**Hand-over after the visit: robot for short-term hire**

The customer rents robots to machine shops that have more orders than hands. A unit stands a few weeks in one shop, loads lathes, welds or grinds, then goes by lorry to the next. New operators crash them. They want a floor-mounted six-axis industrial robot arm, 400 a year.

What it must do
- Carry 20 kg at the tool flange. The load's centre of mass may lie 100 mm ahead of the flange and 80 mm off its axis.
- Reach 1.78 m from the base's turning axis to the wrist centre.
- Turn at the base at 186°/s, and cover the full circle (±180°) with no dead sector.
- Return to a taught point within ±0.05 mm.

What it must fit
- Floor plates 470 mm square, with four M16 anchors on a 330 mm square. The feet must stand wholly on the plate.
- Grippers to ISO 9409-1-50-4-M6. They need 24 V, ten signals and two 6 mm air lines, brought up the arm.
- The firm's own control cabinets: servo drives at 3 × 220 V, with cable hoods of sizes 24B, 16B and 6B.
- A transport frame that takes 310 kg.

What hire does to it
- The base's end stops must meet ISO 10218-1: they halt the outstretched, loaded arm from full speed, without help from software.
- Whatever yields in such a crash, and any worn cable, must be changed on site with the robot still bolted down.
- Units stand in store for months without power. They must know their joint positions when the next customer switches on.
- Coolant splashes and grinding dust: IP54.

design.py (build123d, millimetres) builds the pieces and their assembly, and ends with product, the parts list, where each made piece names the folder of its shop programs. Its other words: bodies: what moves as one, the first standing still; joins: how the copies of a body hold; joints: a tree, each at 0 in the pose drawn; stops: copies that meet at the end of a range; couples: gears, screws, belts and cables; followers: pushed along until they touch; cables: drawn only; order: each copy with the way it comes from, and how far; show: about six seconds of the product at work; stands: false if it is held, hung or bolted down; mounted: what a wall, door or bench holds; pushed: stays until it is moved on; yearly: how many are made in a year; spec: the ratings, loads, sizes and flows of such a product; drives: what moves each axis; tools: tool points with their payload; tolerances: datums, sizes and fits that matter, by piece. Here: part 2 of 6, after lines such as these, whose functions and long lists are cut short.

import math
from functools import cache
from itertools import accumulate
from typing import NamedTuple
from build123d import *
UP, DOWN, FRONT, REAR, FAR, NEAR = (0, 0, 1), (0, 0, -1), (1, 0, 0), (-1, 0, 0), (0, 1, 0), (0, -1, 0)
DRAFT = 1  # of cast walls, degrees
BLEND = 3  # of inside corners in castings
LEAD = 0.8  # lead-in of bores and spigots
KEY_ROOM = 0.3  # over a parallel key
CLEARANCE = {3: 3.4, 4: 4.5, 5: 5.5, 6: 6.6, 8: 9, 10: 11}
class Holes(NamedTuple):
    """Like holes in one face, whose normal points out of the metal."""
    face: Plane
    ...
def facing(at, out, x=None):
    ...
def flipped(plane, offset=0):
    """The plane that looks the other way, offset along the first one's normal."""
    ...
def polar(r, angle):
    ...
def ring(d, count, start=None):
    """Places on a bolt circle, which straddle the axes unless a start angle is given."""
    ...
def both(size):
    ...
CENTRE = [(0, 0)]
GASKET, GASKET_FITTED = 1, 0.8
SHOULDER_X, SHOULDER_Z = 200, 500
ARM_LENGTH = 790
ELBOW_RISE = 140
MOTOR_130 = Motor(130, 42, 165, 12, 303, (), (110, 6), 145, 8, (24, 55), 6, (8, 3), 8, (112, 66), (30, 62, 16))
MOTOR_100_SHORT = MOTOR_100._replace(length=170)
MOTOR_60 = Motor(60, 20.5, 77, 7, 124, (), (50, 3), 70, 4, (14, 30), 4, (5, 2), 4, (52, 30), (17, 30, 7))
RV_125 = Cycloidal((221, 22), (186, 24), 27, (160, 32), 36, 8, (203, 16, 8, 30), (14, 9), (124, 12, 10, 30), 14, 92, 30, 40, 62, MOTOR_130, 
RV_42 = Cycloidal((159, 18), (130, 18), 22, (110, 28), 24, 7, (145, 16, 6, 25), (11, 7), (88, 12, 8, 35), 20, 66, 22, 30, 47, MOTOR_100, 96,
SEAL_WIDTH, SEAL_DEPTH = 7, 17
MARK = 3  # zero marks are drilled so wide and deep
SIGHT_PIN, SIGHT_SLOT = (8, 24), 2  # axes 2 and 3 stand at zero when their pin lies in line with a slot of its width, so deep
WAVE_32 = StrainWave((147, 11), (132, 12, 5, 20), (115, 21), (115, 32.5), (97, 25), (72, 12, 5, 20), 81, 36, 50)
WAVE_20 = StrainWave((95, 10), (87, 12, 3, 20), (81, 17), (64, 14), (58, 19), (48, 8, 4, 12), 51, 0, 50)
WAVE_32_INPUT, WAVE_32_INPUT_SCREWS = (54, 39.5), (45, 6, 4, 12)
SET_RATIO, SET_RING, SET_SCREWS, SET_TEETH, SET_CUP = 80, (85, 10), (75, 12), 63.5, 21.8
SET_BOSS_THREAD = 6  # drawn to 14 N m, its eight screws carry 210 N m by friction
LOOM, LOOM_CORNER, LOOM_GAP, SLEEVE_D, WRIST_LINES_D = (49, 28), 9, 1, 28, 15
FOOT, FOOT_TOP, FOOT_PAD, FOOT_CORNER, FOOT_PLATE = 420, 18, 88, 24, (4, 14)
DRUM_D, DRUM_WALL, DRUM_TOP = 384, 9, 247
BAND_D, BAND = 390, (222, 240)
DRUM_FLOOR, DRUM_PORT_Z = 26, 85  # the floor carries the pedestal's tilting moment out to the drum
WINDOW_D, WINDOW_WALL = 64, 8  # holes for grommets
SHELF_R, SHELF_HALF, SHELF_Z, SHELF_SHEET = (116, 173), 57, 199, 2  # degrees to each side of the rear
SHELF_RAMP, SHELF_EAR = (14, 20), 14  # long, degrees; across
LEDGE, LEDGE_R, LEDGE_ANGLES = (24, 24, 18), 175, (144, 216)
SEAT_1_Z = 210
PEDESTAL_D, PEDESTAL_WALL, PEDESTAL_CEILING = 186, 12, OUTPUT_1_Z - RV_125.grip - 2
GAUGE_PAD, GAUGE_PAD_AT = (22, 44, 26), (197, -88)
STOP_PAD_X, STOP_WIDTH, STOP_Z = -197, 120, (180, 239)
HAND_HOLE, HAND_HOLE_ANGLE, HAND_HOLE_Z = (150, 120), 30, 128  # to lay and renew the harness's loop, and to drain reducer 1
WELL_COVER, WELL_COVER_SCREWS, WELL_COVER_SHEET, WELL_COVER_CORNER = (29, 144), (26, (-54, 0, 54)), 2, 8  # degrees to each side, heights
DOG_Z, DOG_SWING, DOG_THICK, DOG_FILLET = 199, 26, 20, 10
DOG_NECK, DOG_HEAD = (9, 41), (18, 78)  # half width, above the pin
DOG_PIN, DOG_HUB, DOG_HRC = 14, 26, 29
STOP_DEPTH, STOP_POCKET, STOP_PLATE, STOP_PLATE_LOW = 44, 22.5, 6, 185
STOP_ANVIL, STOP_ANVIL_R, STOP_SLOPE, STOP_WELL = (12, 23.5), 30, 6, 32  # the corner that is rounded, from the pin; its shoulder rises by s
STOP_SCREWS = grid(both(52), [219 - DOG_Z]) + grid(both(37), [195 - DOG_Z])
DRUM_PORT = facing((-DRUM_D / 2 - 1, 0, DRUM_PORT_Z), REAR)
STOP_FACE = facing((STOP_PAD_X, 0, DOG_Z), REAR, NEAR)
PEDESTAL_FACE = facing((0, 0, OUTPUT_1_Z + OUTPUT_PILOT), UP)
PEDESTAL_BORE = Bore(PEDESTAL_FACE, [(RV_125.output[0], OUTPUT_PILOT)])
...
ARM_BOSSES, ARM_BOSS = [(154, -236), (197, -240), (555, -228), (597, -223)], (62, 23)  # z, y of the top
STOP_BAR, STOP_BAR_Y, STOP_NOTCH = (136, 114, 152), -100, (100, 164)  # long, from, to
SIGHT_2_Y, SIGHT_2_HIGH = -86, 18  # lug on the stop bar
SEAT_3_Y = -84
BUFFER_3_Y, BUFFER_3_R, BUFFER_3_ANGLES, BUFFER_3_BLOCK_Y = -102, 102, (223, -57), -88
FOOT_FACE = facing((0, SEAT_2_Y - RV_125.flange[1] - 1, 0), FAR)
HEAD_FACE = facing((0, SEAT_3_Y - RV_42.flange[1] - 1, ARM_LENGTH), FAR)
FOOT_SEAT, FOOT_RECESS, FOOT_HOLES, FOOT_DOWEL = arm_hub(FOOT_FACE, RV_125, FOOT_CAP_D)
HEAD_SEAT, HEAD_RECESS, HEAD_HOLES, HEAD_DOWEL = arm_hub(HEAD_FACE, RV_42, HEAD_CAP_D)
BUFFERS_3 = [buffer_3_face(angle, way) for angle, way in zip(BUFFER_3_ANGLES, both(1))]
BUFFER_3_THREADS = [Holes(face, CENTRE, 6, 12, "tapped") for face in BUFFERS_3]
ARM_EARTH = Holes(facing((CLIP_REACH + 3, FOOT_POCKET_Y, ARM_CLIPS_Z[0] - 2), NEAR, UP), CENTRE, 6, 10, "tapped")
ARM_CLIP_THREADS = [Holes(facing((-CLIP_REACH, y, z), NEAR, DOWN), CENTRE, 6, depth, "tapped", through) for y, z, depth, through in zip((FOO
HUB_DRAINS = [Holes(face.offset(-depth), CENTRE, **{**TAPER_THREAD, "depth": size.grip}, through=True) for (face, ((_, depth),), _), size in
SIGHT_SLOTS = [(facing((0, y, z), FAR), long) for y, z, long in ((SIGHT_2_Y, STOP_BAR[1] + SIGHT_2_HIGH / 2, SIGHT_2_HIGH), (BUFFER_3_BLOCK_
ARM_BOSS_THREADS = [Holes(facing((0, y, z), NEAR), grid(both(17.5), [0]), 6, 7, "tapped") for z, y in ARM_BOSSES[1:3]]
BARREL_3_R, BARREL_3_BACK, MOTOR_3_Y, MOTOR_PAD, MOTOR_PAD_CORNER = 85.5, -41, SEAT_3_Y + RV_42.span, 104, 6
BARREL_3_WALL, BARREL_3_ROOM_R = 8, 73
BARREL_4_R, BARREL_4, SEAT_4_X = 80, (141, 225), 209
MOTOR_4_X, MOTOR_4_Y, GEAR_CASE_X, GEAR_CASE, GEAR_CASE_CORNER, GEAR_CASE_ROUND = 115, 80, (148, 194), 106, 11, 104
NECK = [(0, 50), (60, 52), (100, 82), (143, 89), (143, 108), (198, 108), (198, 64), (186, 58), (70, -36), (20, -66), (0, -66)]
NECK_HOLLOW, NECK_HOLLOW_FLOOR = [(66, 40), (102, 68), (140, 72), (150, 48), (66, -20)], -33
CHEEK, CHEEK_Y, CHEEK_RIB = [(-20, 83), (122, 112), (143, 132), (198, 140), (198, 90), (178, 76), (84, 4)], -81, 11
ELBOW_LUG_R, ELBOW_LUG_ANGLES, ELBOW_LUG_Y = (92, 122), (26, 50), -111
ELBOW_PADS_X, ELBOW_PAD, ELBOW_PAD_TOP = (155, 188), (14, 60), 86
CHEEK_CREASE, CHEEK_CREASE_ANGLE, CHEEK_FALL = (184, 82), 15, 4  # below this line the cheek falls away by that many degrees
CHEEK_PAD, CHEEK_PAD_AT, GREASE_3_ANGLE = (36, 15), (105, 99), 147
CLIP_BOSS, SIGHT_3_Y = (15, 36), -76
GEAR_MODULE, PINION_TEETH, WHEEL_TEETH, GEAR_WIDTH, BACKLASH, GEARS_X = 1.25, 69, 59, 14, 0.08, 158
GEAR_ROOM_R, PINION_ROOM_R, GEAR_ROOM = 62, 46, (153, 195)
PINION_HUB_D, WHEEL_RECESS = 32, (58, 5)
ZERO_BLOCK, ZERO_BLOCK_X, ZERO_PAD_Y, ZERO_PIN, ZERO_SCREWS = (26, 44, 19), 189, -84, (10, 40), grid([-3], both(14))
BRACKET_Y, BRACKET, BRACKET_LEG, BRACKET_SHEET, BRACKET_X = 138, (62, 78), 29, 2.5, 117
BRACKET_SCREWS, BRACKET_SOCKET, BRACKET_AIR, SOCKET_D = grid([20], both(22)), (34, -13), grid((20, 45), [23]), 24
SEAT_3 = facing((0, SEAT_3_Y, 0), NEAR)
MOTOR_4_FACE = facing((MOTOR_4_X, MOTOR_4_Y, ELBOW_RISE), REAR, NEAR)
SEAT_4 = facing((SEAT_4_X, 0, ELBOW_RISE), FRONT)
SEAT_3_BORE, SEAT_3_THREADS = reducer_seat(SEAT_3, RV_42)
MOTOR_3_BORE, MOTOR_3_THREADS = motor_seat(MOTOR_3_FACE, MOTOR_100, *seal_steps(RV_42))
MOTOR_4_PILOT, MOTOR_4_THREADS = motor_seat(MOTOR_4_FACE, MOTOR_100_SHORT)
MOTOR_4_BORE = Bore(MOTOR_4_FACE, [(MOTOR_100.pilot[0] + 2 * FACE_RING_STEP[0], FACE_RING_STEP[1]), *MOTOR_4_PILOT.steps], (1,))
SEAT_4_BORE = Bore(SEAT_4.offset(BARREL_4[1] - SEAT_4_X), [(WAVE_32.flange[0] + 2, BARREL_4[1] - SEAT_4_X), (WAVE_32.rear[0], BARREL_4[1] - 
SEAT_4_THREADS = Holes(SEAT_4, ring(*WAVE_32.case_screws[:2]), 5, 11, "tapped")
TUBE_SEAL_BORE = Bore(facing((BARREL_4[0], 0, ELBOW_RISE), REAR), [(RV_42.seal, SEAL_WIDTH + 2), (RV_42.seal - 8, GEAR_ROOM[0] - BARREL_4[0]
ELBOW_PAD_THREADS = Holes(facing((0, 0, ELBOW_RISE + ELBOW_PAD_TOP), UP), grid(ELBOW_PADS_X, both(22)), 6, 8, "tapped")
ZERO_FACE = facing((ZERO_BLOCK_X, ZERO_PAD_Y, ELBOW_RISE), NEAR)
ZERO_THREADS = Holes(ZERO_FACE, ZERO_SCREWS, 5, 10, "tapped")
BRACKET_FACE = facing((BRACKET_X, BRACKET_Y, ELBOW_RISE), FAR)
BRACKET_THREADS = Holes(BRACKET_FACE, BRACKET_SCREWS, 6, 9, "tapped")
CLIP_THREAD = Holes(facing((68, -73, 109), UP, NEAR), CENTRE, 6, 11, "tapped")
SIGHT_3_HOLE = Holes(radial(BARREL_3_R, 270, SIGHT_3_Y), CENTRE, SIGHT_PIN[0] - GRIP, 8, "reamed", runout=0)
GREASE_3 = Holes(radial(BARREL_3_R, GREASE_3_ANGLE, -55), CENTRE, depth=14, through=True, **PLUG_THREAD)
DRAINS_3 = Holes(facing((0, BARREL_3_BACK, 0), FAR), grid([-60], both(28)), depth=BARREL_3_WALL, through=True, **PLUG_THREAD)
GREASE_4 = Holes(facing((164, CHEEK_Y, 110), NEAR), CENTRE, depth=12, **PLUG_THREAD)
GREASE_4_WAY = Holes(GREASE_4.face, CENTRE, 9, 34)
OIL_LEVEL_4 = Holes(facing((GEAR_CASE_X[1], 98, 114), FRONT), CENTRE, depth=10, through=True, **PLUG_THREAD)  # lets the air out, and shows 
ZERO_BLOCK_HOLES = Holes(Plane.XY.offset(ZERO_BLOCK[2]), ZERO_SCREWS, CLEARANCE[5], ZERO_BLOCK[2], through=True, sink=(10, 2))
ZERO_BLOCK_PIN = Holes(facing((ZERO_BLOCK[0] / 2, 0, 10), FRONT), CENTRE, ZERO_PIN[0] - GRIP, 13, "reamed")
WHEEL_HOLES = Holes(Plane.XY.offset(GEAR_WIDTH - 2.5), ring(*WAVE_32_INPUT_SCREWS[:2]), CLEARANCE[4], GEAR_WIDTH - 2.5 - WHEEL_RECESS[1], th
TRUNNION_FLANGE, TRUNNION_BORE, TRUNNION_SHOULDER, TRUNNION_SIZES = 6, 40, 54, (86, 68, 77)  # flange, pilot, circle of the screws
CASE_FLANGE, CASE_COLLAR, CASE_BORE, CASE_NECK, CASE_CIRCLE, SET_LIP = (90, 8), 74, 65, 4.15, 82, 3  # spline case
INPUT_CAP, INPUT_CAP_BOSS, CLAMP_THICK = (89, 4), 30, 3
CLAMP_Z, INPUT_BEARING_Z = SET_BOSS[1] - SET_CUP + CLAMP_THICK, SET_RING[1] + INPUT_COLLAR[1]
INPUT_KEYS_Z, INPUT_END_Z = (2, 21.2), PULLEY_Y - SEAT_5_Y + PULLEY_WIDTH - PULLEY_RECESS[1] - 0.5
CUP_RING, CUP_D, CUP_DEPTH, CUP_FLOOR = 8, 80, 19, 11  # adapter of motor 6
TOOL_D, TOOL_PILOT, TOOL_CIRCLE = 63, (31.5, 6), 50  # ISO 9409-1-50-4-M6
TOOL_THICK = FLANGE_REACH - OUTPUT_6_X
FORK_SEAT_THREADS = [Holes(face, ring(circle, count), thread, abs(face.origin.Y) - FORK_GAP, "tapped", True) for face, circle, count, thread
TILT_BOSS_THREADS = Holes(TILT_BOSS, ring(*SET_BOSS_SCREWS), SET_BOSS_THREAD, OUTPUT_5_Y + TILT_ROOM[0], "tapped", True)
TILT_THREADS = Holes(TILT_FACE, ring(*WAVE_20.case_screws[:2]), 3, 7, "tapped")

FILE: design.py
CASE_HOLES = Holes(Plane.XY.offset(SET_LIP), FORK_SEAT_THREADS[0].places, CLEARANCE[3], SET_LIP + CASE_FLANGE[1], through=True, sink=(6, SET_LIP + 3.5))
CASE_THREADS = Holes(Plane.XY, ring(*SET_SCREWS, 0), 4, CASE_FLANGE[1], "tapped", True)
CLAMP_HOLES = Holes(Plane.XY.offset(CLAMP_Z), TILT_BOSS_THREADS.places, CLEARANCE[SET_BOSS_THREAD], CLAMP_THICK, through=True)
INPUT_CAP_HOLES = Holes(Plane.XY.offset(SET_RING[1] + INPUT_CAP[1]), CASE_THREADS.places, CLEARANCE[4], INPUT_CAP[1], through=True)
INPUT_SHAFT_THREAD = Holes(Plane.XY.offset(INPUT_END_Z), CENTRE, 4, 10, "tapped")
TRUNNION_HOLES = Holes(Plane.XY.offset(TRUNNION_FLANGE), FORK_SEAT_THREADS[1].places, CLEARANCE[4], TRUNNION_FLANGE, through=True)
CUP_HOLES = Holes(Plane.XY.offset(CUP_RING), TILT_THREADS.places, CLEARANCE[3], CUP_RING, through=True)
CUP_THREADS = Holes(flipped(Plane.XY, -CUP_DEPTH), ring(MOTOR_60.circle, 4), 4, 7, "tapped")
TOOL_FACE = Plane.XY.offset(TOOL_THICK)
TOOL_HOLES = Holes(TOOL_FACE, ring(*WAVE_20.output_screws[:2]), CLEARANCE[4], TOOL_THICK, through=True, sink=(8, 5))
TOOL_THREADS = Holes(TOOL_FACE, ring(TOOL_CIRCLE, 4), 6, TOOL_THICK, "tapped", True)
TOOL_DOWEL = Holes(TOOL_FACE, [(0, TOOL_CIRCLE / 2)], 6, 7, "reamed")
TOOL_MARK = Holes(facing((TOOL_D / 2, 0, TOOL_THICK / 2), FRONT), CENTRE, MARK, MARK)


# ================================================================ features
def turned(profile, plane=Plane.XY, mode=Mode.ADD, radii=0):
    """Revolves a profile (radius, height), whose corners may be rounded, about the plane's normal."""
    section = plane.location * Plane.XZ.location * outline(profile, radii)
    return revolve(section, Axis(plane.origin, plane.z_dir), mode=mode)


def barrel(plane, d, start, end, bore=0, mode=Mode.ADD):
    return turned([(bore / 2, start), (d / 2, start), (d / 2, end), (bore / 2, end)], plane, mode)


def drill(*tables):
    for holes in tables:
        d, depth = holes.pilot
        sink_r, sink_depth = (holes.sink[0] / 2, holes.sink[1]) if holes.sink else (holes.d / 2, max(holes.cone - holes.d, 0) / 2)
        profile = [(0, 0), (holes.cone / 2 or sink_r, 0), (sink_r, -sink_depth)]
        if holes.depth:
            tip = 0 if holes.through else d / 2 / math.tan(math.radians(holes.point / 2))
            profile += [(holes.d / 2, -sink_depth), (holes.d / 2, -holes.depth)]
            profile += [(0, -depth)] if holes.through else [(d / 2, -holes.depth), (d / 2, -depth), (0, -depth - tip)]
        else:
            profile += [(0, -sink_depth)]
        tool = turned(list(dict.fromkeys(profile)), mode=Mode.PRIVATE)
        add([holes.face.location * Pos(*place) * tool for place in holes.places], mode=Mode.SUBTRACT)


def bore(*bores):
    for face, steps, leads in bores:
        profile, top = [(0, 0)], 0
        for k, (d, depth) in enumerate(steps):
            profile += [(d / 2 + LEAD, -top), (d / 2, -top - LEAD)] if k in leads else [(d / 2, -top)]
            profile += [(d / 2, -depth)]
            top = depth
        turned(profile + [(0, -top)], face, Mode.SUBTRACT)


def outline(corners, radius=0):
    """A polygon with rounded corners; radius is one number, or one for each corner."""
    radii = radius if isinstance(radius, (list, tuple)) else [radius] * len(corners)
    with BuildSketch() as sketch:
        area = sum(a[0] * b[1] - a[1] * b[0] for a, b in zip(corners, corners[1:] + corners[:1]))
        Polygon(*corners[::1 if area > 0 else -1], align=None)
        for corner, r in zip(corners, radii):
            if r:
                fillet(sketch.vertices().sort_by_distance((*corner, 0))[0], r)
    return sketch.sketch


def oblong(size, radius, at=(0, 0)):
    with BuildSketch() as sketch, Locations(at):
        if 2 * radius == min(size):
            SlotOverall(max(size), min(size), rotation=90 * (size[1] > size[0]))
        elif radius:
            RectangleRounded(*size, radius)
        else:
            Rectangle(*size)
    return sketch.sketch


def pear(first, second):
    """Two circles on the y axis, each (place, radius), and their common tangents."""
    (y1, r1), (y2, r2) = sorted((first, second))
    lean = math.degrees(math.asin((r1 - r2) / (y2 - y1)))
    (xa, ya), (xb, yb) = polar(r1, lean), polar(r2, lean)
    with BuildSketch() as sketch:
        with BuildLine():
            ThreePointArc((-xa, y1 + ya), (0, y1 - r1), (xa, y1 + ya))
            Line((xa, y1 + ya), (xb, y2 + yb))
            ThreePointArc((xb, y2 + yb), (0, y2 + r2), (-xb, y2 + yb))
            Line((-xb, y2 + yb), (-xa, y1 + ya))
        make_face()
    return sketch.sketch


def pad(sketch, plane, height, taper=0, edge=0, mode=Mode.ADD):
    """Extrudes a sketch from a plane, with draft, and rounds the edge of its far end."""
    with BuildPart(mode=Mode.PRIVATE) as block:
        extrude(sketch, abs(height), dir=(0, 0, math.copysign(1, height)), taper=taper)
        if edge:
            fillet(block.faces().sort_by(Axis.Z)[-1 if height > 0 else 0].edges(), edge)
    placed = plane.location * block.part
    if mode != Mode.PRIVATE:
        add(placed, mode=mode)
    return placed


def blend(builder, radius=BLEND):
    """Rounds the corners in which the last feature meets the casting."""
    fillet(builder.edges(Select.NEW), radius)


def side(y):
    """Sketch in x and z at that y; the normal points to the near side."""
    return Plane.XZ.offset(-y)


def level(z):
    return Plane.XY.offset(z)


def faces_at(edge, builder):
    return [face for face in builder.faces() if edge in face.edges()]


def tangent_point(start, centre, r, way):
    """Where a line from start touches a circle; way is 1 if it passes on the left."""
    dx, dy = centre[0] - start[0], centre[1] - start[1]
    x, y = polar(r, math.degrees(math.atan2(dy, dx) + way * math.asin(r / math.hypot(dx, dy))) + way * 90)
    return centre[0] + x, centre[1] + y


# ================================================================ base
@cache
def base_body():
    """The base as the pattern shapes it."""
    half, inner = FOOT / 2, FOOT / 2 - FOOT_PAD
    plate = [(half - 3, half - 30), (half - 30, half - 3)]
    foot = outline([(inner, inner), (half, inner), (half, half - FOOT_CORNER), (half - FOOT_CORNER, half), (inner, half)], [10, 5, 12, 12, 5])
    with BuildPart() as body:
        corners = [(Vector(*p).rotate(Axis.Z, a).X, Vector(*p).rotate(Axis.Z, a).Y) for a in range(0, 360, 90) for p in plate]
        pad(outline(corners), level(FOOT_PLATE[0]), FOOT_PLATE[1] - FOOT_PLATE[0], 2 * DRAFT, 3)
        for angle in range(0, 360, 90):
            parting = level(FOOT_PLATE[0]).rotated((0, 0, angle))
            pad(foot, parting, FOOT_TOP - FOOT_PLATE[0], DRAFT, 1.5)
            pad(foot, parting, -FOOT_PLATE[0], 2 * DRAFT)
        r, band = DRUM_D / 2, BAND_D / 2
        turned([(0, FOOT_PLATE[1] - 1), (r + 4, FOOT_PLATE[1] - 1), (r + 1, FOOT_TOP - 1), (r, FOOT_TOP + 1), (r, BAND[0] - 1), (band, BAND[0]), (band, BAND[1]), (r, BAND[1]), (r, DRUM_TOP), (0, DRUM_TOP)])
        pad(oblong(GAUGE_PAD[:2], 6, GAUGE_PAD_AT), level(FOOT_PLATE[0] + 2), GAUGE_PAD[2] - FOOT_PLATE[0] - 2, 0, 2)
        pad(oblong((STOP_WIDTH + 4, STOP_Z[1] - STOP_Z[0]), 3, (0, sum(STOP_Z) / 2 - DOG_Z)), STOP_FACE, -24)
        barrel(DRUM_PORT, WINDOW_D + 20, -WINDOW_WALL, 0)
    return body.part


@cache
def base_well():
    """The ring-shaped room between drum and pedestal, in which the harness coils."""
    r, top, floor = DRUM_D / 2 - DRUM_WALL, PEDESTAL_FACE.origin.Z, DRUM_FLOOR
    foot = PEDESTAL_D / 2 + top * math.tan(math.radians(2 * DRAFT))
    with BuildPart() as well:
        turned([(0, top), (PEDESTAL_D / 2, top), (foot, floor), (r, floor), (r, DRUM_TOP + 1), (0, DRUM_TOP + 1)])
        fillet(well.edges().filter_by(GeomType.CIRCLE).group_by(Axis.Z)[0], 6)
        pad(oblong((STOP_WIDTH + 4, STOP_Z[1] - STOP_Z[0] + 4), 6, (0, sum(STOP_Z) / 2 - DOG_Z - 3)), STOP_FACE, -22, mode=Mode.SUBTRACT)
        for angle in LEDGE_ANGLES:
            pad(oblong(LEDGE[:2], 6, (LEDGE_R + 3, 0)), level(SHELF_Z).rotated((0, 0, angle)), -LEDGE[2], mode=Mode.SUBTRACT)
        barrel(DRUM_PORT, WINDOW_D + 10, -WINDOW_WALL - 20, -WINDOW_WALL)
        barrel(DRUM_PORT, WINDOW_D, -WINDOW_WALL, 1)
        pad(oblong(HAND_HOLE, 20), HAND_HOLE_FACE.offset(1), -40)
    return well.part


@cache
def base_vault():
    """The hollow of the pedestal, open to the floor."""
    r = PEDESTAL_D / 2 - PEDESTAL_WALL
    with BuildPart() as vault:
        turned([(0, -1), (r + PEDESTAL_CEILING * math.tan(math.radians(2 * DRAFT)), -1), (r, PEDESTAL_CEILING), (0, PEDESTAL_CEILING)])
        fillet(vault.edges().filter_by(GeomType.CIRCLE).sort_by(Axis.Z)[-1], 6)
    return vault.part


def make_base():
    with BuildPart() as base:
        add(base_body())
        add([base_well(), base_vault()], mode=Mode.SUBTRACT)
        bore(PEDESTAL_BORE)
        drill(PEDESTAL_HOLES, PEDESTAL_SEATS, PEDESTAL_DOWEL, ANCHOR_HOLES, DRAIN_HOLES, BASE_DOWEL_HOLES, GAUGE_HOLES, STOP_THREADS, STOP_DOWEL_SEATS, BASE_EARTH, *DRUM_THREADS)
        drill(DRUM_PIN_HOLE, DRAIN_1, *DRAIN_1_WAYS, *WELL_COVER_THREADS, LEDGE_THREADS)
    return base.part


def make_well_cover():
    (half, high), t = WELL_COVER, WELL_COVER_SHEET
    with BuildPart() as cover:
        with BuildSketch(Plane.XZ.rotated((0, 0, HAND_HOLE_ANGLE - half))), Locations((DRUM_D / 2 + t / 2, HAND_HOLE_Z)):
            Rectangle(t, high)
        revolve(axis=Axis.Z, revolution_arc=2 * half)
        fillet(cover.edges().sort_by(SortBy.LENGTH)[:4], WELL_COVER_CORNER)
        drill(*(Holes(h.face.offset(t), h.places, CLEARANCE[5], t + 0.5, through=True) for h in WELL_COVER_THREADS))
    return cover.part


def shelf_flat():
    """The level part of the shelf, with an ear on each ledge."""
    with BuildSketch() as flat:
        with BuildLine():
            inner, outer = (CenterArc((0, 0), r, 180 - SHELF_HALF, 2 * SHELF_HALF) for r in SHELF_R)
            for end in 0, 1:
                Line(inner @ end, outer @ end)
        make_face()
        with Locations(*LEDGE_THREADS.places):
            Circle(SHELF_EAR / 2)
            Circle(CLEARANCE[5] / 2, mode=Mode.SUBTRACT)
    return flat.sketch


def make_loop_shelf():
    (long, angle), t = SHELF_RAMP, SHELF_SHEET
    with BuildPart() as shelf:
        extrude(shelf_flat(), t)
        for s in both(1):  # each end is bent down, for the loom to ride up on
            end = 180 + s * SHELF_HALF
            with BuildSketch(Plane((*polar(sum(SHELF_R) / 2, end), 0), x_dir=(*polar(s, end + 90), 0), z_dir=(*polar(s, end), 0))):
                with BuildLine():
                    bend = JernArc((0, t / 2), (1, 0), 1.5 * t, -angle)
                    PolarLine(bend @ 1, long, -angle)
                trace(line_width=t)
            extrude(amount=(SHELF_R[1] - SHELF_R[0]) / 2, both=True)
    return shelf.part


def dog_pocket():
    """The room in which the dog swings: a well round its hub, and on each side an anvil that spreads the bend along its shank."""
    end = Vector(STOP_ANVIL) + polar(STOP_WIDTH / 2, STOP_SLOPE)
    right = [(STOP_ANVIL[0], -5), STOP_ANVIL, (end.X, end.Y), (end.X, end.Y + 17)]
    with BuildSketch() as pocket:
        add(outline(right + [(-x, y) for x, y in right[::-1]], [0, STOP_ANVIL_R, 6, 6, 6, 6, STOP_ANVIL_R, 0]))
        Circle(STOP_WELL / 2)
    return pocket.sketch


def stop_outline():
    return oblong((STOP_WIDTH, STOP_Z[1] - STOP_Z[0]), 2, (0, sum(STOP_Z) / 2 - DOG_Z))


def make_stop_block():
    with BuildPart() as block:
        pad(stop_outline(), Plane.XY, STOP_DEPTH)
        pad(dog_pocket(), level(STOP_DEPTH), -STOP_POCKET, mode=Mode.SUBTRACT)
        drill(STOP_BLOCK_HOLES, STOP_BLOCK_PIN, STOP_BLOCK_SEATS, STOP_BLOCK_DOWELS)
    return block.part


def dog_outline():
    right = [(DOG_NECK[0], 0), DOG_NECK, DOG_HEAD]
    with BuildSketch() as dog:
        add(outline(right + [(-x, y) for x, y in right[::-1]], [0, DOG_FILLET, 2, 2, DOG_FILLET, 0]))
        Circle(DOG_HUB / 2)
        fillet(dog.vertices().filter_by_position(Axis.Y, 1, DOG_HUB / 2), DOG_FILLET)
    return dog.sketch


def make_stop_dog():
    with BuildPart() as dog:
        pad(dog_outline(), Plane.XY, DOG_THICK)
        drill(DOG_HOLE)
    return dog.part


def stop_plate_flat():
    half, low, top = STOP_WIDTH / 2 + 2, STOP_PLATE_LOW - DOG_Z, STOP_Z[1] - DOG_Z
    with BuildSketch() as flat:
        add(outline([(-half + 16, low), (half - 16, low), (half, low + 26), (half, top), (-half, top), (-half, low + 26)], 3))
        with Locations(*STOP_SCREWS):
            Circle(CLEARANCE[8] / 2, mode=Mode.SUBTRACT)
    return flat.sketch


def make_stop_plate():
    with BuildPart() as plate:
        extrude(stop_plate_flat(), STOP_PLATE)
        drill(STOP_PLATE_PIN)
    return plate.part


# ================================================================ connector box
def box_rear(z):
    """x of the shell's rear edge at that height."""
    return BOX_REAR + (BOX_SHEET + GASKET_FITTED + FRAME_THICK) / math.cos(math.radians(BOX_LEAN)) + (z - BOX_Z[0]) * math.tan(math.radians(BOX_LEAN))


def box_flange():
    """Where the bend of a flange begins (x), and the flange's straight length after the bend."""
    a, inner = math.radians(BOX_FLANGE_ANGLE), BOX_WIDTH / 2 - BOX_SHEET
    to_screws = (DRUM_D / 2 * math.sin(a) - inner) / math.sin(a)
    setback = (BOX_FLANGE_BEND + BOX_SHEET) * math.tan(a / 2)
    return -DRUM_D / 2 * math.cos(a) - to_screws * math.cos(a) - setback, to_screws - setback + BOX_FLANGE


def make_box_shell():
    half, (low, top), (start, straight) = BOX_WIDTH / 2, BOX_Z, box_flange()
    with BuildPart() as shell:
        with BuildSketch(Plane.YZ):
            add(outline([(-half, low), (half, low), (half, top), (-half, top)], [0, 0, BOX_BEND + BOX_SHEET, BOX_BEND + BOX_SHEET]))
            add(outline([(BOX_SHEET - half, low), (half - BOX_SHEET, low), (half - BOX_SHEET, top - BOX_SHEET), (BOX_SHEET - half, top - BOX_SHEET)], [0, 0, BOX_BEND, BOX_BEND]), mode=Mode.SUBTRACT)
        extrude(amount=BOX_REAR)
        profile = [(box_rear(low), low), (BOX_STEP[0], low), BOX_STEP, (start, BOX_STEP[1]), (start, BOX_FLANGE_Z[1]), (BOX_FRONT, BOX_FLANGE_Z[1]), (BOX_FRONT, top + 1), (box_rear(top + 1), top + 1)]
        pad(outline(profile), side(BOX_WIDTH), 2 * BOX_WIDTH, mode=Mode.INTERSECT)
        barrel(Plane.XY, DRUM_D + 2, top - BOX_BEND, top, mode=Mode.SUBTRACT)
        with BuildSketch(level(BOX_FLANGE_Z[0])) as flange:
            with BuildLine():
                bend = JernArc((start, half - BOX_SHEET / 2), (1, 0), BOX_FLANGE_BEND + BOX_SHEET / 2, BOX_FLANGE_ANGLE)
                PolarLine(bend @ 1, straight, BOX_FLANGE_ANGLE)
            trace(line_width=BOX_SHEET)
            mirror(about=Plane.XZ)
        extrude(amount=BOX_FLANGE_Z[1] - BOX_FLANGE_Z[0], dir=UP)
        drill(*(Holes(h.face.offset(BOX_SHEET), h.places, CLEARANCE[5], BOX_SHEET, through=True) for h in DRUM_THREADS))
        drill(Holes(level(top), [BREATHER_AT], BREATHER_D + 0.5, BOX_SHEET, through=True))
    return shell.part


def box_floor_flat():
    return outline([(box_rear(BOX_Z[0] + BOX_SHEET), y) for y in both(BOX_WIDTH / 2 - BOX_SHEET)] + [(BOX_STEP[0], y) for y in both(BOX_SHEET - BOX_WIDTH / 2)])


def make_box_floor():
    with BuildPart() as floor:
        extrude(box_floor_flat(), BOX_SHEET)
    return floor.part


def box_wall_flat():
    """Every line passes it through a seal."""
    half, low, top = BOX_WIDTH / 2 - BOX_SHEET, BOX_Z[0] + BOX_SHEET, BOX_Z[1] - BOX_SHEET
    with BuildSketch() as flat:
        add(outline([(-half, low), (half, low), (half, top), (-half, top)], [0, 0, BOX_BEND, BOX_BEND]))
        for at, d in ((0, DRUM_PORT_Z), ENTRY_PLATE[1]), (EARTH_GROMMET_AT, EARTH_GROMMET[1]):
            with Locations(at):
                Circle(d / 2, mode=Mode.SUBTRACT)
    return flat.sketch


def make_box_wall():
    with BuildPart() as wall:
        extrude(box_wall_flat(), BOX_SHEET)
    return wall.part


def panel_outline(inset=0):
    half, r = BOX_WIDTH / 2 - inset, max(BOX_BEND + BOX_SHEET - inset, 4)
    return outline([(-half, inset), (half, inset), (half, PANEL_HEIGHT - inset), (-half, PANEL_HEIGHT - inset)], [4, 4, r, r])


def box_frame_flat():
    return panel_outline() - panel_outline(FRAME_WIDTH)


def make_box_frame():
    with BuildPart() as frame:
        extrude(box_frame_flat(), -FRAME_THICK)
        drill(FRAME_THREADS)
    return frame.part


def panel_gasket_flat():
    with BuildSketch() as flat:
        add(box_frame_flat())
        with Locations(*PANEL_SCREWS):
            Circle(CLEARANCE[4] / 2, mode=Mode.SUBTRACT)
    return flat.sketch


def make_panel_gasket():
    with BuildPart() as gasket:
        extrude(panel_gasket_flat(), GASKET)
    return gasket.part


def panel_flat():
    with BuildSketch() as flat:
        add(panel_outline())
        for at, length, _ in PORTS:
            add(oblong((PORT_WIDTH, length), 2, at), mode=Mode.SUBTRACT)
        add(oblong(HATCH_OPENING, 3, HATCH_AT), mode=Mode.SUBTRACT)
        for places, d in (PANEL_SCREWS, CLEARANCE[4]), (AIR_PORTS, AIR_D + 0.5), ([EARTH_AT], CLEARANCE[6]):
            with Locations(*places):
                Circle(d / 2, mode=Mode.SUBTRACT)
    return flat.sketch


def make_connector_panel():
    with BuildPart() as panel:
        extrude(panel_flat(), -BOX_SHEET)
        drill(STANDOFF_HOLES, CLINCH_HOLES)
    return panel.part


def hatch_flat():
    with BuildSketch() as flat:
        RectangleRounded(*HATCH, 4)
        with Locations(*HATCH_SCREWS):
            Circle(CLEARANCE[3] / 2, mode=Mode.SUBTRACT)
    return flat.sketch


def make_battery_hatch():
    with BuildPart() as hatch:
        extrude(hatch_flat(), BOX_SHEET)
        drill(HATCH_HOLES)
    return hatch.part


def hatch_gasket_flat():
    return hatch_flat() - oblong(HATCH_OPENING, 3)


def make_hatch_gasket():
    with BuildPart() as gasket:
        extrude(hatch_gasket_flat(), GASKET)
    return gasket.part


def make_battery_board():
    with BuildPart() as board:
        pad(oblong(BOARD, 0), Plane.XY, BOARD_THICK)
        drill(Holes(level(BOARD_THICK), BOARD_HOLES, 3.2, BOARD_THICK, through=True))
    return board.part

# ================================================================ turntable
@cache
def turntable_body():
    """The turntable as the pattern shapes it."""
    rim, hub, axis = TABLE_D / 2, RV_125.flange[0] / 2, (SHOULDER_X, SHOULDER_Z)
    low = (-SHROUD_D / 2 - 10, SHROUD_LOW - 10 * math.tan(math.radians(SHROUD_SLOPE)))
    with BuildSketch() as profile:  # neck, barrel and the slanted edge of the shroud
        with BuildLine():
            under, over = tangent_point(NECK_KNEE, axis, BARREL_2_R, -1), tangent_point(low, axis, BARREL_2_R, 1)
            Polyline(over, low, (low[0], TABLE_RIM[0] + 2), (NECK_FOOT, TABLE_RIM[0] + 2), NECK_KNEE, under)
            ThreePointArc(under, (SHOULDER_X + BARREL_2_R, SHOULDER_Z), over)
        make_face()
        fillet(profile.vertices().sort_by_distance((*NECK_KNEE, 0))[0], 70)
    with BuildSketch() as plan:
        Circle(SHROUD_D / 2)
        add(outline([(0, SHOULDER_NEAR), (2 * SHOULDER_X, SHOULDER_NEAR), (2 * SHOULDER_X, MOTOR_2_Y - 3), (0, MOTOR_2_Y - 3)]))
        for y, r in (SHOULDER_NEAR, SHOULDER_BLEND), (MOTOR_2_Y, 12):
            fillet(plan.vertices().sort_by_distance((SHROUD_D / 2, y, 0))[0], r)
    with BuildPart() as body:
        extrude(Plane.XZ * profile.sketch, SHROUD_D / 2 + 5, taper=DRAFT, both=True)
        extrude(plan.sketch, 2 * SHOULDER_Z, mode=Mode.INTERSECT)
        fillet(body.edges(Select.NEW).filter_by_position(Axis.Z, low[1], 2 * SHOULDER_Z), 3)
        turned([(0, -20), (hub + 0.6, -20), (hub, 0), (0, 0)], SEAT_2)
        pad(oblong(*MOTOR_2_PAD), MOTOR_2_FACE.offset(-4), 4)
        blend(body, 2)
        underside = [(0, SEAT_1_Z), (hub, SEAT_1_Z), (hub + 1, TABLE_RIM[0] - TABLE_CONE), (DRUM_D / 2 - DRUM_WALL - 5, TABLE_RIM[0]), (rim, TABLE_RIM[0])]  # flat over the drum's rim
        turned(underside + [(rim, TABLE_RIM[1] - 2), (rim - 2, TABLE_RIM[1]), (0, TABLE_RIM[1])], radii=[0, 0, 6, 0, 0, 0, 0, 0])
        with BuildPart() as plate:  # its conical top and the ribs across it
            slope, foot = TABLE_CONE / (rim - 4 - SHROUD_D / 2), TABLE_RIM[0] + 1
            turned([(0, foot), (rim + 36, foot), (rim + 36, TABLE_RIM[1] - 40 * slope), (20, TABLE_RIM[1] + (rim - 24) * slope), (0, TABLE_RIM[1] + (rim - 24) * slope)])
            for x in RIBS_X:
                extrude(Plane.XZ * oblong((RIB_WIDTH, RIB_TOP - foot), 4.5, (x, (RIB_TOP + foot) / 2)), rim, both=True)
                blend(plate)
            barrel(Plane.XY, TABLE_D - 5, 0, SHOULDER_Z, mode=Mode.INTERSECT)
        turned([(0, foot), (SHROUD_D / 2 + 9, foot), (SHROUD_D / 2 + 9, TABLE_RIM[1] + TABLE_CONE - 2), (SHROUD_D / 2 - 2, TABLE_RIM[1] + TABLE_CONE + 7), (0, TABLE_RIM[1] + TABLE_CONE + 7)])
        half, waist, front = OUTLET_WIDTH / 2, OUTLET_WAIST / 2, -SHROUD_D / 2 + 20
        right = [(OUTLET_REAR + 2, half), (OUTLET_REAR + 34, half), (OUTLET_REAR + 46, waist), (front, waist)]
        pad(outline([(OUTLET_REAR, 0)] + right + [(x, -y) for x, y in right[::-1]], [0, 10, 6, 10, 0, 0, 10, 6, 10]), level(TABLE_RIM[0] + 1), OUTLET_TOP - TABLE_RIM[0] - 1)
        wide, deep, high = ZERO_NOTCH
        floor = OUTLET_REAR + deep + 2 * ZERO_NOTCH_AT / half
        pad(outline([(floor, ZERO_NOTCH_AT), *((floor - 2 * deep, ZERO_NOTCH_AT + y) for y in both(wide))]), level(TABLE_RIM[0]), high, mode=Mode.SUBTRACT)
        pad(outline(LUG + [(x, -y) for x, y in LUG[::-1]], [6, 15, 12, 4, 4, 12, 15, 6]), level(TABLE_RIM[0]), LUG_TOP - TABLE_RIM[0], 2 * DRAFT, 2)
        for y in both(LUG_KEEL + LUG_RELIEF_R):
            relief = oblong((4 * LUG_RELIEF_R, 2 * LUG_RELIEF_R), LUG_RELIEF_R, (LUG_RELIEF_X + LUG_RELIEF_R, y))
            pad(relief, level(TABLE_RIM[0]), LUG_RELIEF_HIGH, LUG_RELIEF_ANGLE, mode=Mode.SUBTRACT)
        for holes in SHROUD_THREADS:
            pad(oblong(SHROUD_BOSS, SHROUD_BOSS[1] / 2), holes.face.offset(-14), 14, 2 * DRAFT, 2)
            blend(body, 2)
        for face in BUFFERS_2:
            x = Vector(FAR).cross(face.z_dir)
            block = Plane((face.origin.X, SHOULDER_NEAR + 4, face.origin.Z), x_dir=x, z_dir=NEAR)
            pad(oblong(BUFFER_BLOCK, 3, (0, -BUFFER_BLOCK[1] / 2)), block, SHOULDER_NEAR + 4 - BUFFER_BLOCK_Y, 0, 2)
            blend(body)
            gusset = outline([(0, 1 - BUFFER_BLOCK[1]), (SHOULDER_NEAR + 4 - GUSSET_Y, 1 - BUFFER_BLOCK[1]), (0, -BUFFER_BLOCK[1] - GUSSET[1])])
            extrude(Plane(block.origin, x_dir=NEAR, z_dir=Vector(NEAR).cross(face.z_dir)) * gusset, GUSSET[0] / 2, both=True)
        wide, thick, top = SIGHT_LUG
        pad(oblong((wide, top - BARREL_2_R + 8), 4, (SHOULDER_X, SHOULDER_Z + (top + BARREL_2_R - 8) / 2)), side(SHOULDER_NEAR), -thick)
        turned([(0, -8), (13, -8), (11, 0), (0, 0)], GREASE_2.face)
    return body.part


@cache
def turntable_well():
    """The room round motor 1, with the windows of the shroud."""
    with BuildPart() as well:
        barrel(Plane.XY, SHROUD_D - 2 * SHROUD_WALL, SHROUD_FLOOR, SHOULDER_Z + BARREL_2_R)
        pad(oblong((MOTOR_130.side,) * 2, 18), level(SHROUD_FLOOR), MOTOR_1_Z - SHROUD_FLOOR, mode=Mode.SUBTRACT)
        fillet(well.edges().group_by(Axis.Z)[0], BLEND)
        for s in both(1):
            pad(outline([(s * y, z) for y, z in REAR_WINDOW], 5), Plane.YZ.offset(-MOTOR_130.side / 2 - 1), -42)
            pad(outline(SIDE_WINDOW, 6), side(s * (MOTOR_130.side / 2 + 1)), -s * 48)
            pad(oblong(RIM_PAD, 3, (s * RIM_PAD_AT[1], 0)), RIM_THREADS.face, -22, mode=Mode.SUBTRACT)
    return well.part


@cache
def turntable_rooms():
    """The grease rooms between reducers 1 and 2 and their motors' seals, and the harness's way through the plate."""
    r, wall, top, boss = RV_125.pilot[0] / 2 - 3, SEAL_DEPTH + 8 - RV_125.span, SEAT_1_Z - GEAR_ROOM_1_TOP, MOTOR_130.side / 2 - 8
    with BuildPart() as rooms:
        turned([(0, 0), (r, 0), (r, top), (boss + 4, top), (boss - 6, wall), (0, wall)], SEAT_1, radii=[0, 0, 6, 6, 6, 0])
        turned([(0, 0), (r, 0), (r, wall), (0, wall)], SEAT_2, radii=[0, 0, 12, 0])
        pad(oblong(OUTLET, 12, (OUTLET_X, 0)), level(SEAT_1_Z + 20), OUTLET_TOP - SEAT_1_Z - 20)
    return rooms.part


@cache
def turntable_pocket():
    with BuildPart() as pocket:
        pad(outline(NECK_POCKET, 9), side(MOTOR_2_Y), MOTOR_2_Y - NECK_POCKET_FLOOR, 2 * DRAFT, 4)
    return pocket.part


def make_turntable():
    with BuildPart() as table:
        add(turntable_body())
        add([turntable_well(), turntable_rooms(), turntable_pocket()], mode=Mode.SUBTRACT)
        bore(SEAT_1_BORE, SEAT_2_BORE, MOTOR_1_BORE, MOTOR_2_BORE)
        drill(SEAT_1_THREADS, SEAT_2_THREADS, MOTOR_1_THREADS, MOTOR_2_THREADS, GROMMET_THREADS, OUTLET_THREADS, RIB_THREADS, RIM_THREADS, *SHROUD_THREADS, *BUFFER_2_THREADS)
        drill(GREASE_1, GREASE_2, GREASE_2_WAY, DRAIN_2, TABLE_PIN_HOLE, SIGHT_2_HOLE)
    return table.part


def grommet_flat():
    with BuildSketch() as flat:
        RectangleRounded(*GROMMET, 4)
        RectangleRounded(*LOOM, LOOM_CORNER, mode=Mode.SUBTRACT)
        for way in both(1):
            SlotOverall(math.hypot(*OUTLET), 3, rotation=way * math.degrees(math.atan2(OUTLET[1], OUTLET[0])), mode=Mode.SUBTRACT)
        with Locations(*GROMMET_SCREWS):
            Circle(COLLAR_SLEEVE[0] / 2, mode=Mode.SUBTRACT)
    return flat.sketch


def make_cable_plate():
    with BuildPart() as plate:
        extrude(grommet_flat(), GROMMET_THICK)
    return plate.part


def tie_bracket_foot():
    """It lies under the cable plate's two rear screws; the bend begins at its waist."""
    (x, y), waist, ear = GROMMET_SCREWS[1], TONGUE_X - 2 * TONGUE_SHEET, 7
    upper = [(x + ear - TONGUE_FOOT, y + ear), (x + ear, y + ear), (x + ear, y - ear), (waist, y - 2 * ear)]
    with BuildSketch() as foot:
        add(outline(upper + [(u, -v) for u, v in upper[::-1]], 4))
        with Locations(*GROMMET_SCREWS[:2]):
            Circle(CLEARANCE[4] / 2, mode=Mode.SUBTRACT)
    return foot.sketch


def make_tie_bracket():
    t, x, (wide, high) = TONGUE_SHEET, TONGUE_X, TONGUE
    with BuildPart() as bracket:
        extrude(tie_bracket_foot(), t)
        section = outline([(x - 3 * t, 0), (x, 0), (x, high), (x - t, high), (x - t, t), (x - 3 * t, t)], [0, 2 * t, 0, 0, t, 0])
        extrude(Plane.XZ * section, wide / 2, both=True)
        with Locations((x - t / 2, 0, high - TONGUE_HEAD[1] / 2)):
            Box(t, *TONGUE_HEAD)
    return bracket.part


# ================================================================ lower arm
def arm_outline(inset=0):
    """The arm seen along its axes: two round ends and a waist."""
    foot, head, waist = ARM_FOOT_R - inset, ARM_HEAD_R - inset, ARM_WAIST - inset
    low, high = (waist, ARM_WAIST_Z[0]), (waist, ARM_WAIST_Z[1])
    right = [tangent_point(low, (0, 0), foot, 1), low, high, tangent_point(high, (0, ARM_LENGTH), head, -1)]
    left = [(-x, z) for x, z in right]
    with BuildSketch() as sketch:
        with BuildLine():
            Polyline(*right)
            ThreePointArc(right[-1], (0, ARM_LENGTH + head), left[-1])
            Polyline(*left[::-1])
            ThreePointArc(left[0], (0, -foot), right[0])
        make_face()
        fillet(sketch.vertices().filter_by_position(Axis.Y, ARM_WAIST_Z[0] - 1, ARM_WAIST_Z[1] + 1), 400)
    return sketch.sketch


def arm_bow(inset=0):
    """The arm seen from behind, up to its bowed outer face."""
    corners = [(y + inset, z) for y, z in ARM_BACK]
    return outline(corners + [(0, corners[-1][1]), (0, corners[0][1])], [0, *ARM_BACK_BLENDS, 0, 0, 0])


@cache
def arm_body():
    """The lower arm as the pattern shapes it."""
    with BuildPart() as body:
        loft([side(ARM_PARTING) * arm_outline(), side(ARM_PARTING - ARM_DEEP) * arm_outline(ARM_DEEP * math.tan(math.radians(DRAFT)))], ruled=True)
        extrude(Plane.YZ * arm_bow(), 2 * ARM_FOOT_R, both=True, mode=Mode.INTERSECT)
        fillet([e for e in body.edges() if e.bounding_box().max.Y < ARM_PARTING - 1 and len({f.normal_at().Y < -0.5 for f in faces_at(e, body)}) == 2], ARM_EDGE)
        with BuildPart():  # the inner face, notched for the buffers
            pad(arm_outline(), side(ARM_PARTING), ARM_PARTING - ARM_INNER, 3 * DRAFT, 8)
            for s in both(1):
                notch = oblong((60, STOP_NOTCH[1] - STOP_NOTCH[0]), 6, (s * (STOP_BAR[0] / 2 + 31), sum(STOP_NOTCH) / 2))
                pad(notch, side(ARM_INNER + 1), ARM_INNER + 1 - ARM_PARTING, 3 * DRAFT, mode=Mode.SUBTRACT)
        for face, r in (FOOT_FACE, FOOT_RING_R), (HEAD_FACE, HEAD_RING_R):
            depth = ARM_PARTING - face.origin.Y
            turned([(0, depth), (r + 0.6, depth), (r, 0), (0, 0)], face)
        pad(oblong((STOP_BAR[0], STOP_BAR[2] - STOP_BAR[1]), 4, (0, (STOP_BAR[1] + STOP_BAR[2]) / 2)), side(ARM_INNER - 2), ARM_INNER - 2 - STOP_BAR_Y, DRAFT, 2)
        blend(body, 2)
        pad(oblong((SIGHT_LUG[0], SIGHT_2_HIGH - 1), 3, (0, STOP_BAR[1] + SIGHT_2_HIGH / 2)), side(STOP_BAR_Y - 3), STOP_BAR_Y - 3 - SIGHT_2_Y, 2 * DRAFT)
        ends = [(f.origin + Vector(FAR).cross(f.z_dir) * way * 16) for f, ways in zip(BUFFERS_3, (both(1), both(1))) for way in ways]
        corners = [(p.X, p.Z) for p in ends]
        pad(outline([*corners[:2], (0, ARM_LENGTH - BUFFER_3_R + 18), *corners[2:], (0, ARM_LENGTH - BUFFER_3_R - 14)], 3), side(ARM_PARTING), ARM_PARTING - BUFFER_3_BLOCK_Y, 0, 2)
        for z, y in ARM_BOSSES:
            pad(oblong(ARM_BOSS, ARM_BOSS[1] / 2, (0, z)), side(y + 12), 12, 3 * DRAFT, 2)
            blend(body, 2)
        for pocket, hub, z, floor in (pear((0, FOOT_POCKET_R), FOOT_POCKET_TOP), FOOT_HUB_R, 0, FOOT_POCKET_Y), (pear((ARM_LENGTH, HEAD_POCKET_R), HEAD_POCKET_END), HEAD_HUB_R, ARM_LENGTH, HEAD_POCKET_Y):
            with BuildPart(mode=Mode.SUBTRACT):
                pad(offset(pocket, 1, mode=Mode.PRIVATE), side(-226), -226 - floor, 1.5 * DRAFT, 5)
                turned([(0, 0), (hub - 6, 0), (hub - 2, -1.5), (hub, -5), (hub + 1, CAP_Y - floor - 1), (0, CAP_Y - floor - 1)], facing((0, CAP_Y, z), NEAR), Mode.SUBTRACT)
            blend(body, 2)
    return body.part


@cache
def arm_room():
    """The hollow of the arm, with two windows for the prints of its core and two ways for the harness."""
    low, high = ARM_HOLLOW
    with BuildPart() as room:
        pad(arm_outline(ARM_WALL + 1), side(ARM_INNER - ARM_WALL), ARM_DEEP)
        extrude(Plane.YZ * arm_bow(ARM_WALL), 2 * ARM_FOOT_R, both=True, mode=Mode.INTERSECT)
        pad(oblong((4 * ARM_WAIST, 600), 0), level(low), high - low, mode=Mode.INTERSECT)
        fillet([e for e in room.edges() if len({round(f.normal_at().dot(Vector(1, 2, 4))) for f in faces_at(e, room)}) == 2], 7)
        for s in both(1):  # the wall goes round the notches of the buffers
            pad(oblong((60, STOP_NOTCH[1] - STOP_NOTCH[0] + 2 * ARM_WALL), 12, (s * (STOP_BAR[0] / 2 + 31 - ARM_WALL), sum(STOP_NOTCH) / 2)), side(ARM_INNER), ARM_INNER - ARM_PARTING + ARM_WALL, 0, 4, Mode.SUBTRACT)
        for z in ARM_WINDOWS:
            barrel(facing((0, ARM_INNER, z), NEAR), WINDOW_D, 0, ARM_WALL + 2)
        for y, (start, end) in ARM_WAYS:
            pad(oblong(ARM_WAY, 14, (0, y)), level(start), end - start)
    return room.part


def make_lower_arm():
    with BuildPart() as arm:
        add(arm_body())
        add(arm_room(), mode=Mode.SUBTRACT)
        bore(FOOT_SEAT, FOOT_RECESS, HEAD_SEAT, HEAD_RECESS)
        drill(FOOT_HOLES, FOOT_DOWEL, HEAD_HOLES, HEAD_DOWEL, *BUFFER_3_THREADS, *ARM_BOSS_THREADS, ARM_EARTH, *ARM_CLIP_THREADS, *HUB_DRAINS)
        for face, long in SIGHT_SLOTS:
            pad(oblong((SIGHT_PIN[0], long + 4), 0), face, -SIGHT_SLOT, mode=Mode.SUBTRACT)
    return arm.part


def cap_profile(recess):
    """A cap stands on the floor of its recess, over the screw heads, and an O-ring holds it there."""
    (d, high), = recess.steps
    r, root, (low, top) = (d - CAP_PLAY) / 2, d / 2 - CAP_GROOVE[1], (high / 2 + z for z in both(CAP_GROOVE[0] / 2))
    return [(0, high), (r - 0.5, high), (r, high - 0.5), (r, top), (root, top), (root, low), (r, low), (r, LEAD), (r - LEAD, 0), (d / 2 - CAP_SKIRT, 0), (d / 2 - CAP_SKIRT, high - CAP_THICK), (0, high - CAP_THICK)]


def cap_hook(recess):
    """A hook in this hole pulls the cap out; it also lets air and water pass."""
    (d, high), = recess.steps
    return Holes(level(high), [(0, CAP_HOOK[1] - d / 2)], CAP_HOOK[0], CAP_THICK, through=True)


def make_shoulder_cap():
    with BuildPart() as cap:
        turned(cap_profile(FOOT_RECESS))
        drill(cap_hook(FOOT_RECESS))
    return cap.part


def make_elbow_cap():
    with BuildPart() as cap:
        turned(cap_profile(HEAD_RECESS))
        drill(cap_hook(HEAD_RECESS))
    return cap.part


# ================================================================ elbow
@cache
def elbow_body():
    """The elbow housing as the mould shapes it."""
    rear, front = BARREL_4
    with BuildPart() as body:
        back = SEAT_3_Y - BARREL_3_BACK
        turned([(0, 0), (BARREL_3_R, 0), (BARREL_3_R, back + 3), (BARREL_3_R - 3, back), (0, back)], SEAT_3)
        pad(oblong((MOTOR_PAD,) * 2, MOTOR_PAD_CORNER), side(MOTOR_3_Y), MOTOR_3_Y - BARREL_3_BACK + 1)
        with BuildSketch() as neck:
            add(outline(NECK, [0, 30, 30, 18, 0, 0, 4, 10, 30, 30, 0]))
        pad(neck.sketch, side(BARREL_3_BACK - 2), BARREL_3_BACK - 2 - MOTOR_3_Y + 3, DRAFT, 3)
        cheek = outline(CHEEK, [0, 25, 0, 0, 5, 20, 0])
        with BuildPart() as plate:
            pad(cheek, side(CHEEK_Y + CHEEK_RIB), CHEEK_RIB)
            crease = side(CHEEK_Y).location * Pos(*CHEEK_CREASE) * Rot(0, 0, CHEEK_CREASE_ANGLE) * Rot(CHEEK_FALL, 0, 0)
            split(bisect_by=Plane(crease), keep=Keep.BOTTOM)
            fillet([e for e in plate.edges() if sum(f.normal_at().Y < -0.5 for f in faces_at(e, plate)) == 1], 2.5)
        with BuildSketch() as web:  # between cheek and neck
            add(cheek)
            add(outline([(20, 70), (100, 80), (145, 88), (200, 88), (200, 0), (20, 0)]), mode=Mode.INTERSECT)
            offset(amount=-0.5)
        pad(web.sketch, side(CHEEK_Y + CHEEK_RIB), CHEEK_Y + CHEEK_RIB - BARREL_3_BACK)
        axis_4 = facing((0, 0, ELBOW_RISE), FRONT)
        turned([(0, rear), (BARREL_4_R - 3, rear), (BARREL_4_R - 0.5, rear + 3), (BARREL_4_R - 0.5, 198), (BARREL_4_R, 199), (BARREL_4_R, front), (0, front)], axis_4)
        pad(oblong((GEAR_CASE,) * 2, GEAR_CASE_CORNER), MOTOR_4_FACE, MOTOR_4_X - GEAR_CASE_X[0], 0, 4)
        r, end = GEAR_CASE_ROUND / 2, MOTOR_4_X - GEAR_CASE_X[1]
        turned([(0, 0), (r, 0), (r, end + 5), (r - 5, end), (0, end)], MOTOR_4_FACE)
        pad(oblong((22, 50), 4, (MOTOR_4_X + 13, MOTOR_4_Y - 2)), level(ELBOW_RISE + GEAR_CASE / 2 - 2), 6, 0, 1.5)
        pad(oblong((BRACKET_LEG, BRACKET[1] + 2), 4, (BRACKET_LEG / 2, 0)), BRACKET_FACE, -8)
        for x in ELBOW_PADS_X:
            pad(oblong(ELBOW_PAD, ELBOW_PAD[0] / 2, (x, 0)), ELBOW_PAD_THREADS.face.offset(-18), 18, 0, 1.5)
            blend(body, 2)
        pad(oblong((ZERO_BLOCK[0] + 4, ZERO_BLOCK[1] + 4), 4), ZERO_FACE, -12)
        pad(oblong(CHEEK_PAD, CHEEK_PAD[1] / 2), Plane((CHEEK_PAD_AT[0], CHEEK_Y + 1, CHEEK_PAD_AT[1]), x_dir=(*polar(1, 12)[:1], 0, polar(1, 12)[1]), z_dir=NEAR), 3, 0, 1)
        lug = [polar(ELBOW_LUG_R[0], ELBOW_LUG_ANGLES[0]), *(polar(ELBOW_LUG_R[1], a) for a in ELBOW_LUG_ANGLES), polar(ELBOW_LUG_R[0], ELBOW_LUG_ANGLES[1])]
        pad(outline(lug, 3), side(CHEEK_Y + 4), CHEEK_Y + 4 - ELBOW_LUG_Y, DRAFT, 2)
        barrel(GREASE_3.face, 17, -4, 0)
        pad(outline(NECK_HOLLOW, 7), side(MOTOR_3_Y), MOTOR_3_Y - NECK_HOLLOW_FLOOR, 2 * DRAFT, 3, Mode.SUBTRACT)
        barrel(CLIP_THREAD.face, CLIP_BOSS[0], -CLIP_BOSS[1], 0)
    return body.part


@cache
def elbow_rooms():
    """The grease room of axis 3 and the oil room of axis 4."""
    r, wall, back = RV_42.pilot[0] / 2 - 2, SEAL_DEPTH + 8 - RV_42.span, SEAT_3_Y - BARREL_3_BACK + BARREL_3_WALL
    with BuildPart() as rooms:
        turned([(0, 0), (r, 0), (r, back + 14), (BARREL_3_ROOM_R, back + 11), (BARREL_3_ROOM_R, back), (38, back), (38, wall), (0, wall)], SEAT_3, radii=[0, 0, 0, 2, 2, 6, 6, 0])
        start, end = (x - SEAT_4_X for x in GEAR_ROOM)
        turned([(0, start), (GEAR_ROOM_R, start), (GEAR_ROOM_R, end), (0, end)], SEAT_4, radii=[0, 6, BLEND, 0])
        depth = MOTOR_4_X - GEAR_CASE_X[1] + 9
        turned([(0, 0), (PINION_ROOM_R, 0), (PINION_ROOM_R, depth), (0, depth)], MOTOR_4_FACE, radii=[0, 0, 6, 0])
    return rooms.part


def make_elbow_housing():
    with BuildPart() as elbow:
        add(elbow_body())
        add(elbow_rooms(), mode=Mode.SUBTRACT)
        bore(SEAT_3_BORE, MOTOR_3_BORE, MOTOR_4_BORE, SEAT_4_BORE, TUBE_SEAL_BORE)
        drill(SEAT_3_THREADS, MOTOR_3_THREADS, MOTOR_4_THREADS, SEAT_4_THREADS, ELBOW_PAD_THREADS, ZERO_THREADS, BRACKET_THREADS, CLIP_THREAD)
        drill(GREASE_3, DRAINS_3, GREASE_4, GREASE_4_WAY, OIL_LEVEL_4, SIGHT_3_HOLE)
    return elbow.part


def gear_outline(teeth):
    """Involute teeth of 20 degrees, one of them on the x axis."""
    pitch, pressure = GEAR_MODULE * teeth / 2, math.radians(20)
    base, root, tip = pitch * math.cos(pressure), pitch - 1.25 * GEAR_MODULE, pitch + GEAR_MODULE

    def half_angle(r):
        roll = math.acos(min(base / r, 1))
        return math.degrees((math.pi * GEAR_MODULE / 2 - BACKLASH) / (2 * pitch) + math.tan(pressure) - pressure - math.tan(roll) + roll)

    radii = [root + 0.5 + (tip - root - 0.5) * k / 4 for k in range(5)]
    foot, edges = half_angle(radii[0]) + math.degrees(0.45 / root), []
    for k in range(teeth):
        mid = 360 * k / teeth
        rise, fall = ([polar(r, mid + way * half_angle(r)) for r in radii] for way in both(1))
        edges += [Edge.make_line(polar(root, mid - foot), rise[0]), Edge.make_spline([Vector(p) for p in rise]), Edge.make_line(rise[-1], fall[-1]), Edge.make_spline([Vector(p) for p in fall[::-1]]),
                  Edge.make_line(fall[0], polar(root, mid + foot)), Edge.make_line(polar(root, mid + foot), polar(root, mid + 360 / teeth - foot))]
    return Face(Wire(edges))


def keyway(d, key, start, end):
    """Cuts the keyway (DIN 6885) of a bore."""
    reach = d / 2 + key[1] + KEY_ROOM
    pad(oblong((reach, key[0]), 0, (reach / 2, 0)), level(start), end - start, mode=Mode.SUBTRACT)


def pinion_profile():
    """z = 0 bears on the shoulder of the motor's shaft."""
    r, tip, hub = MOTOR_100_SHORT.shaft[0] / 2, GEAR_MODULE * (PINION_TEETH + 2) / 2, PINION_HUB_D / 2
    start = GEARS_X - MOTOR_4_X - MOTOR_100_SHORT.shoulder
    end = start + GEAR_WIDTH
    return [(r + 0.5, 0), (hub - LEAD, 0), (hub, LEAD), (hub, start), (tip - LEAD, start), (tip, start + LEAD), (tip, end - LEAD), (tip - LEAD, end), (r, end), (r, 0.5)]


def make_pinion():
    start = GEARS_X - MOTOR_4_X - MOTOR_100_SHORT.shoulder
    with BuildPart() as pinion:
        extrude(gear_outline(PINION_TEETH), start + GEAR_WIDTH)
        turned(pinion_profile(), mode=Mode.INTERSECT)
        keyway(MOTOR_100_SHORT.shaft[0], MOTOR_100_SHORT.key, 0, start + GEAR_WIDTH)
    return pinion.part


def wheel_profile():
    """The recess at the top sits on the reducer's hollow input shaft."""
    tip, seat, r, floor = GEAR_MODULE * (WHEEL_TEETH + 2) / 2, WAVE_32_INPUT[0] / 2, WAVE_32.bore / 2, WHEEL_HOLES.face.origin.Z
    return [(WHEEL_RECESS[0] / 2, 0), (tip - LEAD, 0), (tip, LEAD), (tip, GEAR_WIDTH - LEAD), (tip - LEAD, GEAR_WIDTH), (seat + 0.5, GEAR_WIDTH), (seat, GEAR_WIDTH - 0.5), (seat, floor), (r, floor),
            (r, WHEEL_RECESS[1]), (WHEEL_RECESS[0] / 2, WHEEL_RECESS[1])]

def make_gear_wheel():
    with BuildPart() as wheel:
        extrude(gear_outline(WHEEL_TEETH), GEAR_WIDTH)
        turned(wheel_profile(), mode=Mode.INTERSECT)
        drill(WHEEL_HOLES)
    return wheel.part


def make_zero_block():
    with BuildPart() as block:
        pad(oblong(ZERO_BLOCK[:2], 3), Plane.XY, ZERO_BLOCK[2])
        drill(ZERO_BLOCK_HOLES, ZERO_BLOCK_PIN)
    return block.part


def make_user_bracket():
    """The foot lies on z = 0 along +x; the upright carries the tool's socket and two air fittings."""
    t, (high, wide) = BRACKET_SHEET, BRACKET
    with BuildPart() as bracket:
        section = outline([(0, 0), (BRACKET_LEG, 0), (BRACKET_LEG, t), (t, t), (t, high), (0, high)], [2 * t, 0, 0, t, 0, 0])
        extrude(Plane.XZ * section, wide / 2, both=True)
        upright = facing((0, 0, 0), REAR, UP)
        drill(Holes(level(t), BRACKET_SCREWS, CLEARANCE[6], t, through=True))
        drill(Holes(upright, BRACKET_AIR, AIR_D + 0.5, t, through=True), Holes(upright, [BRACKET_SOCKET], SOCKET_D + 0.5, t, through=True))
    return bracket.part
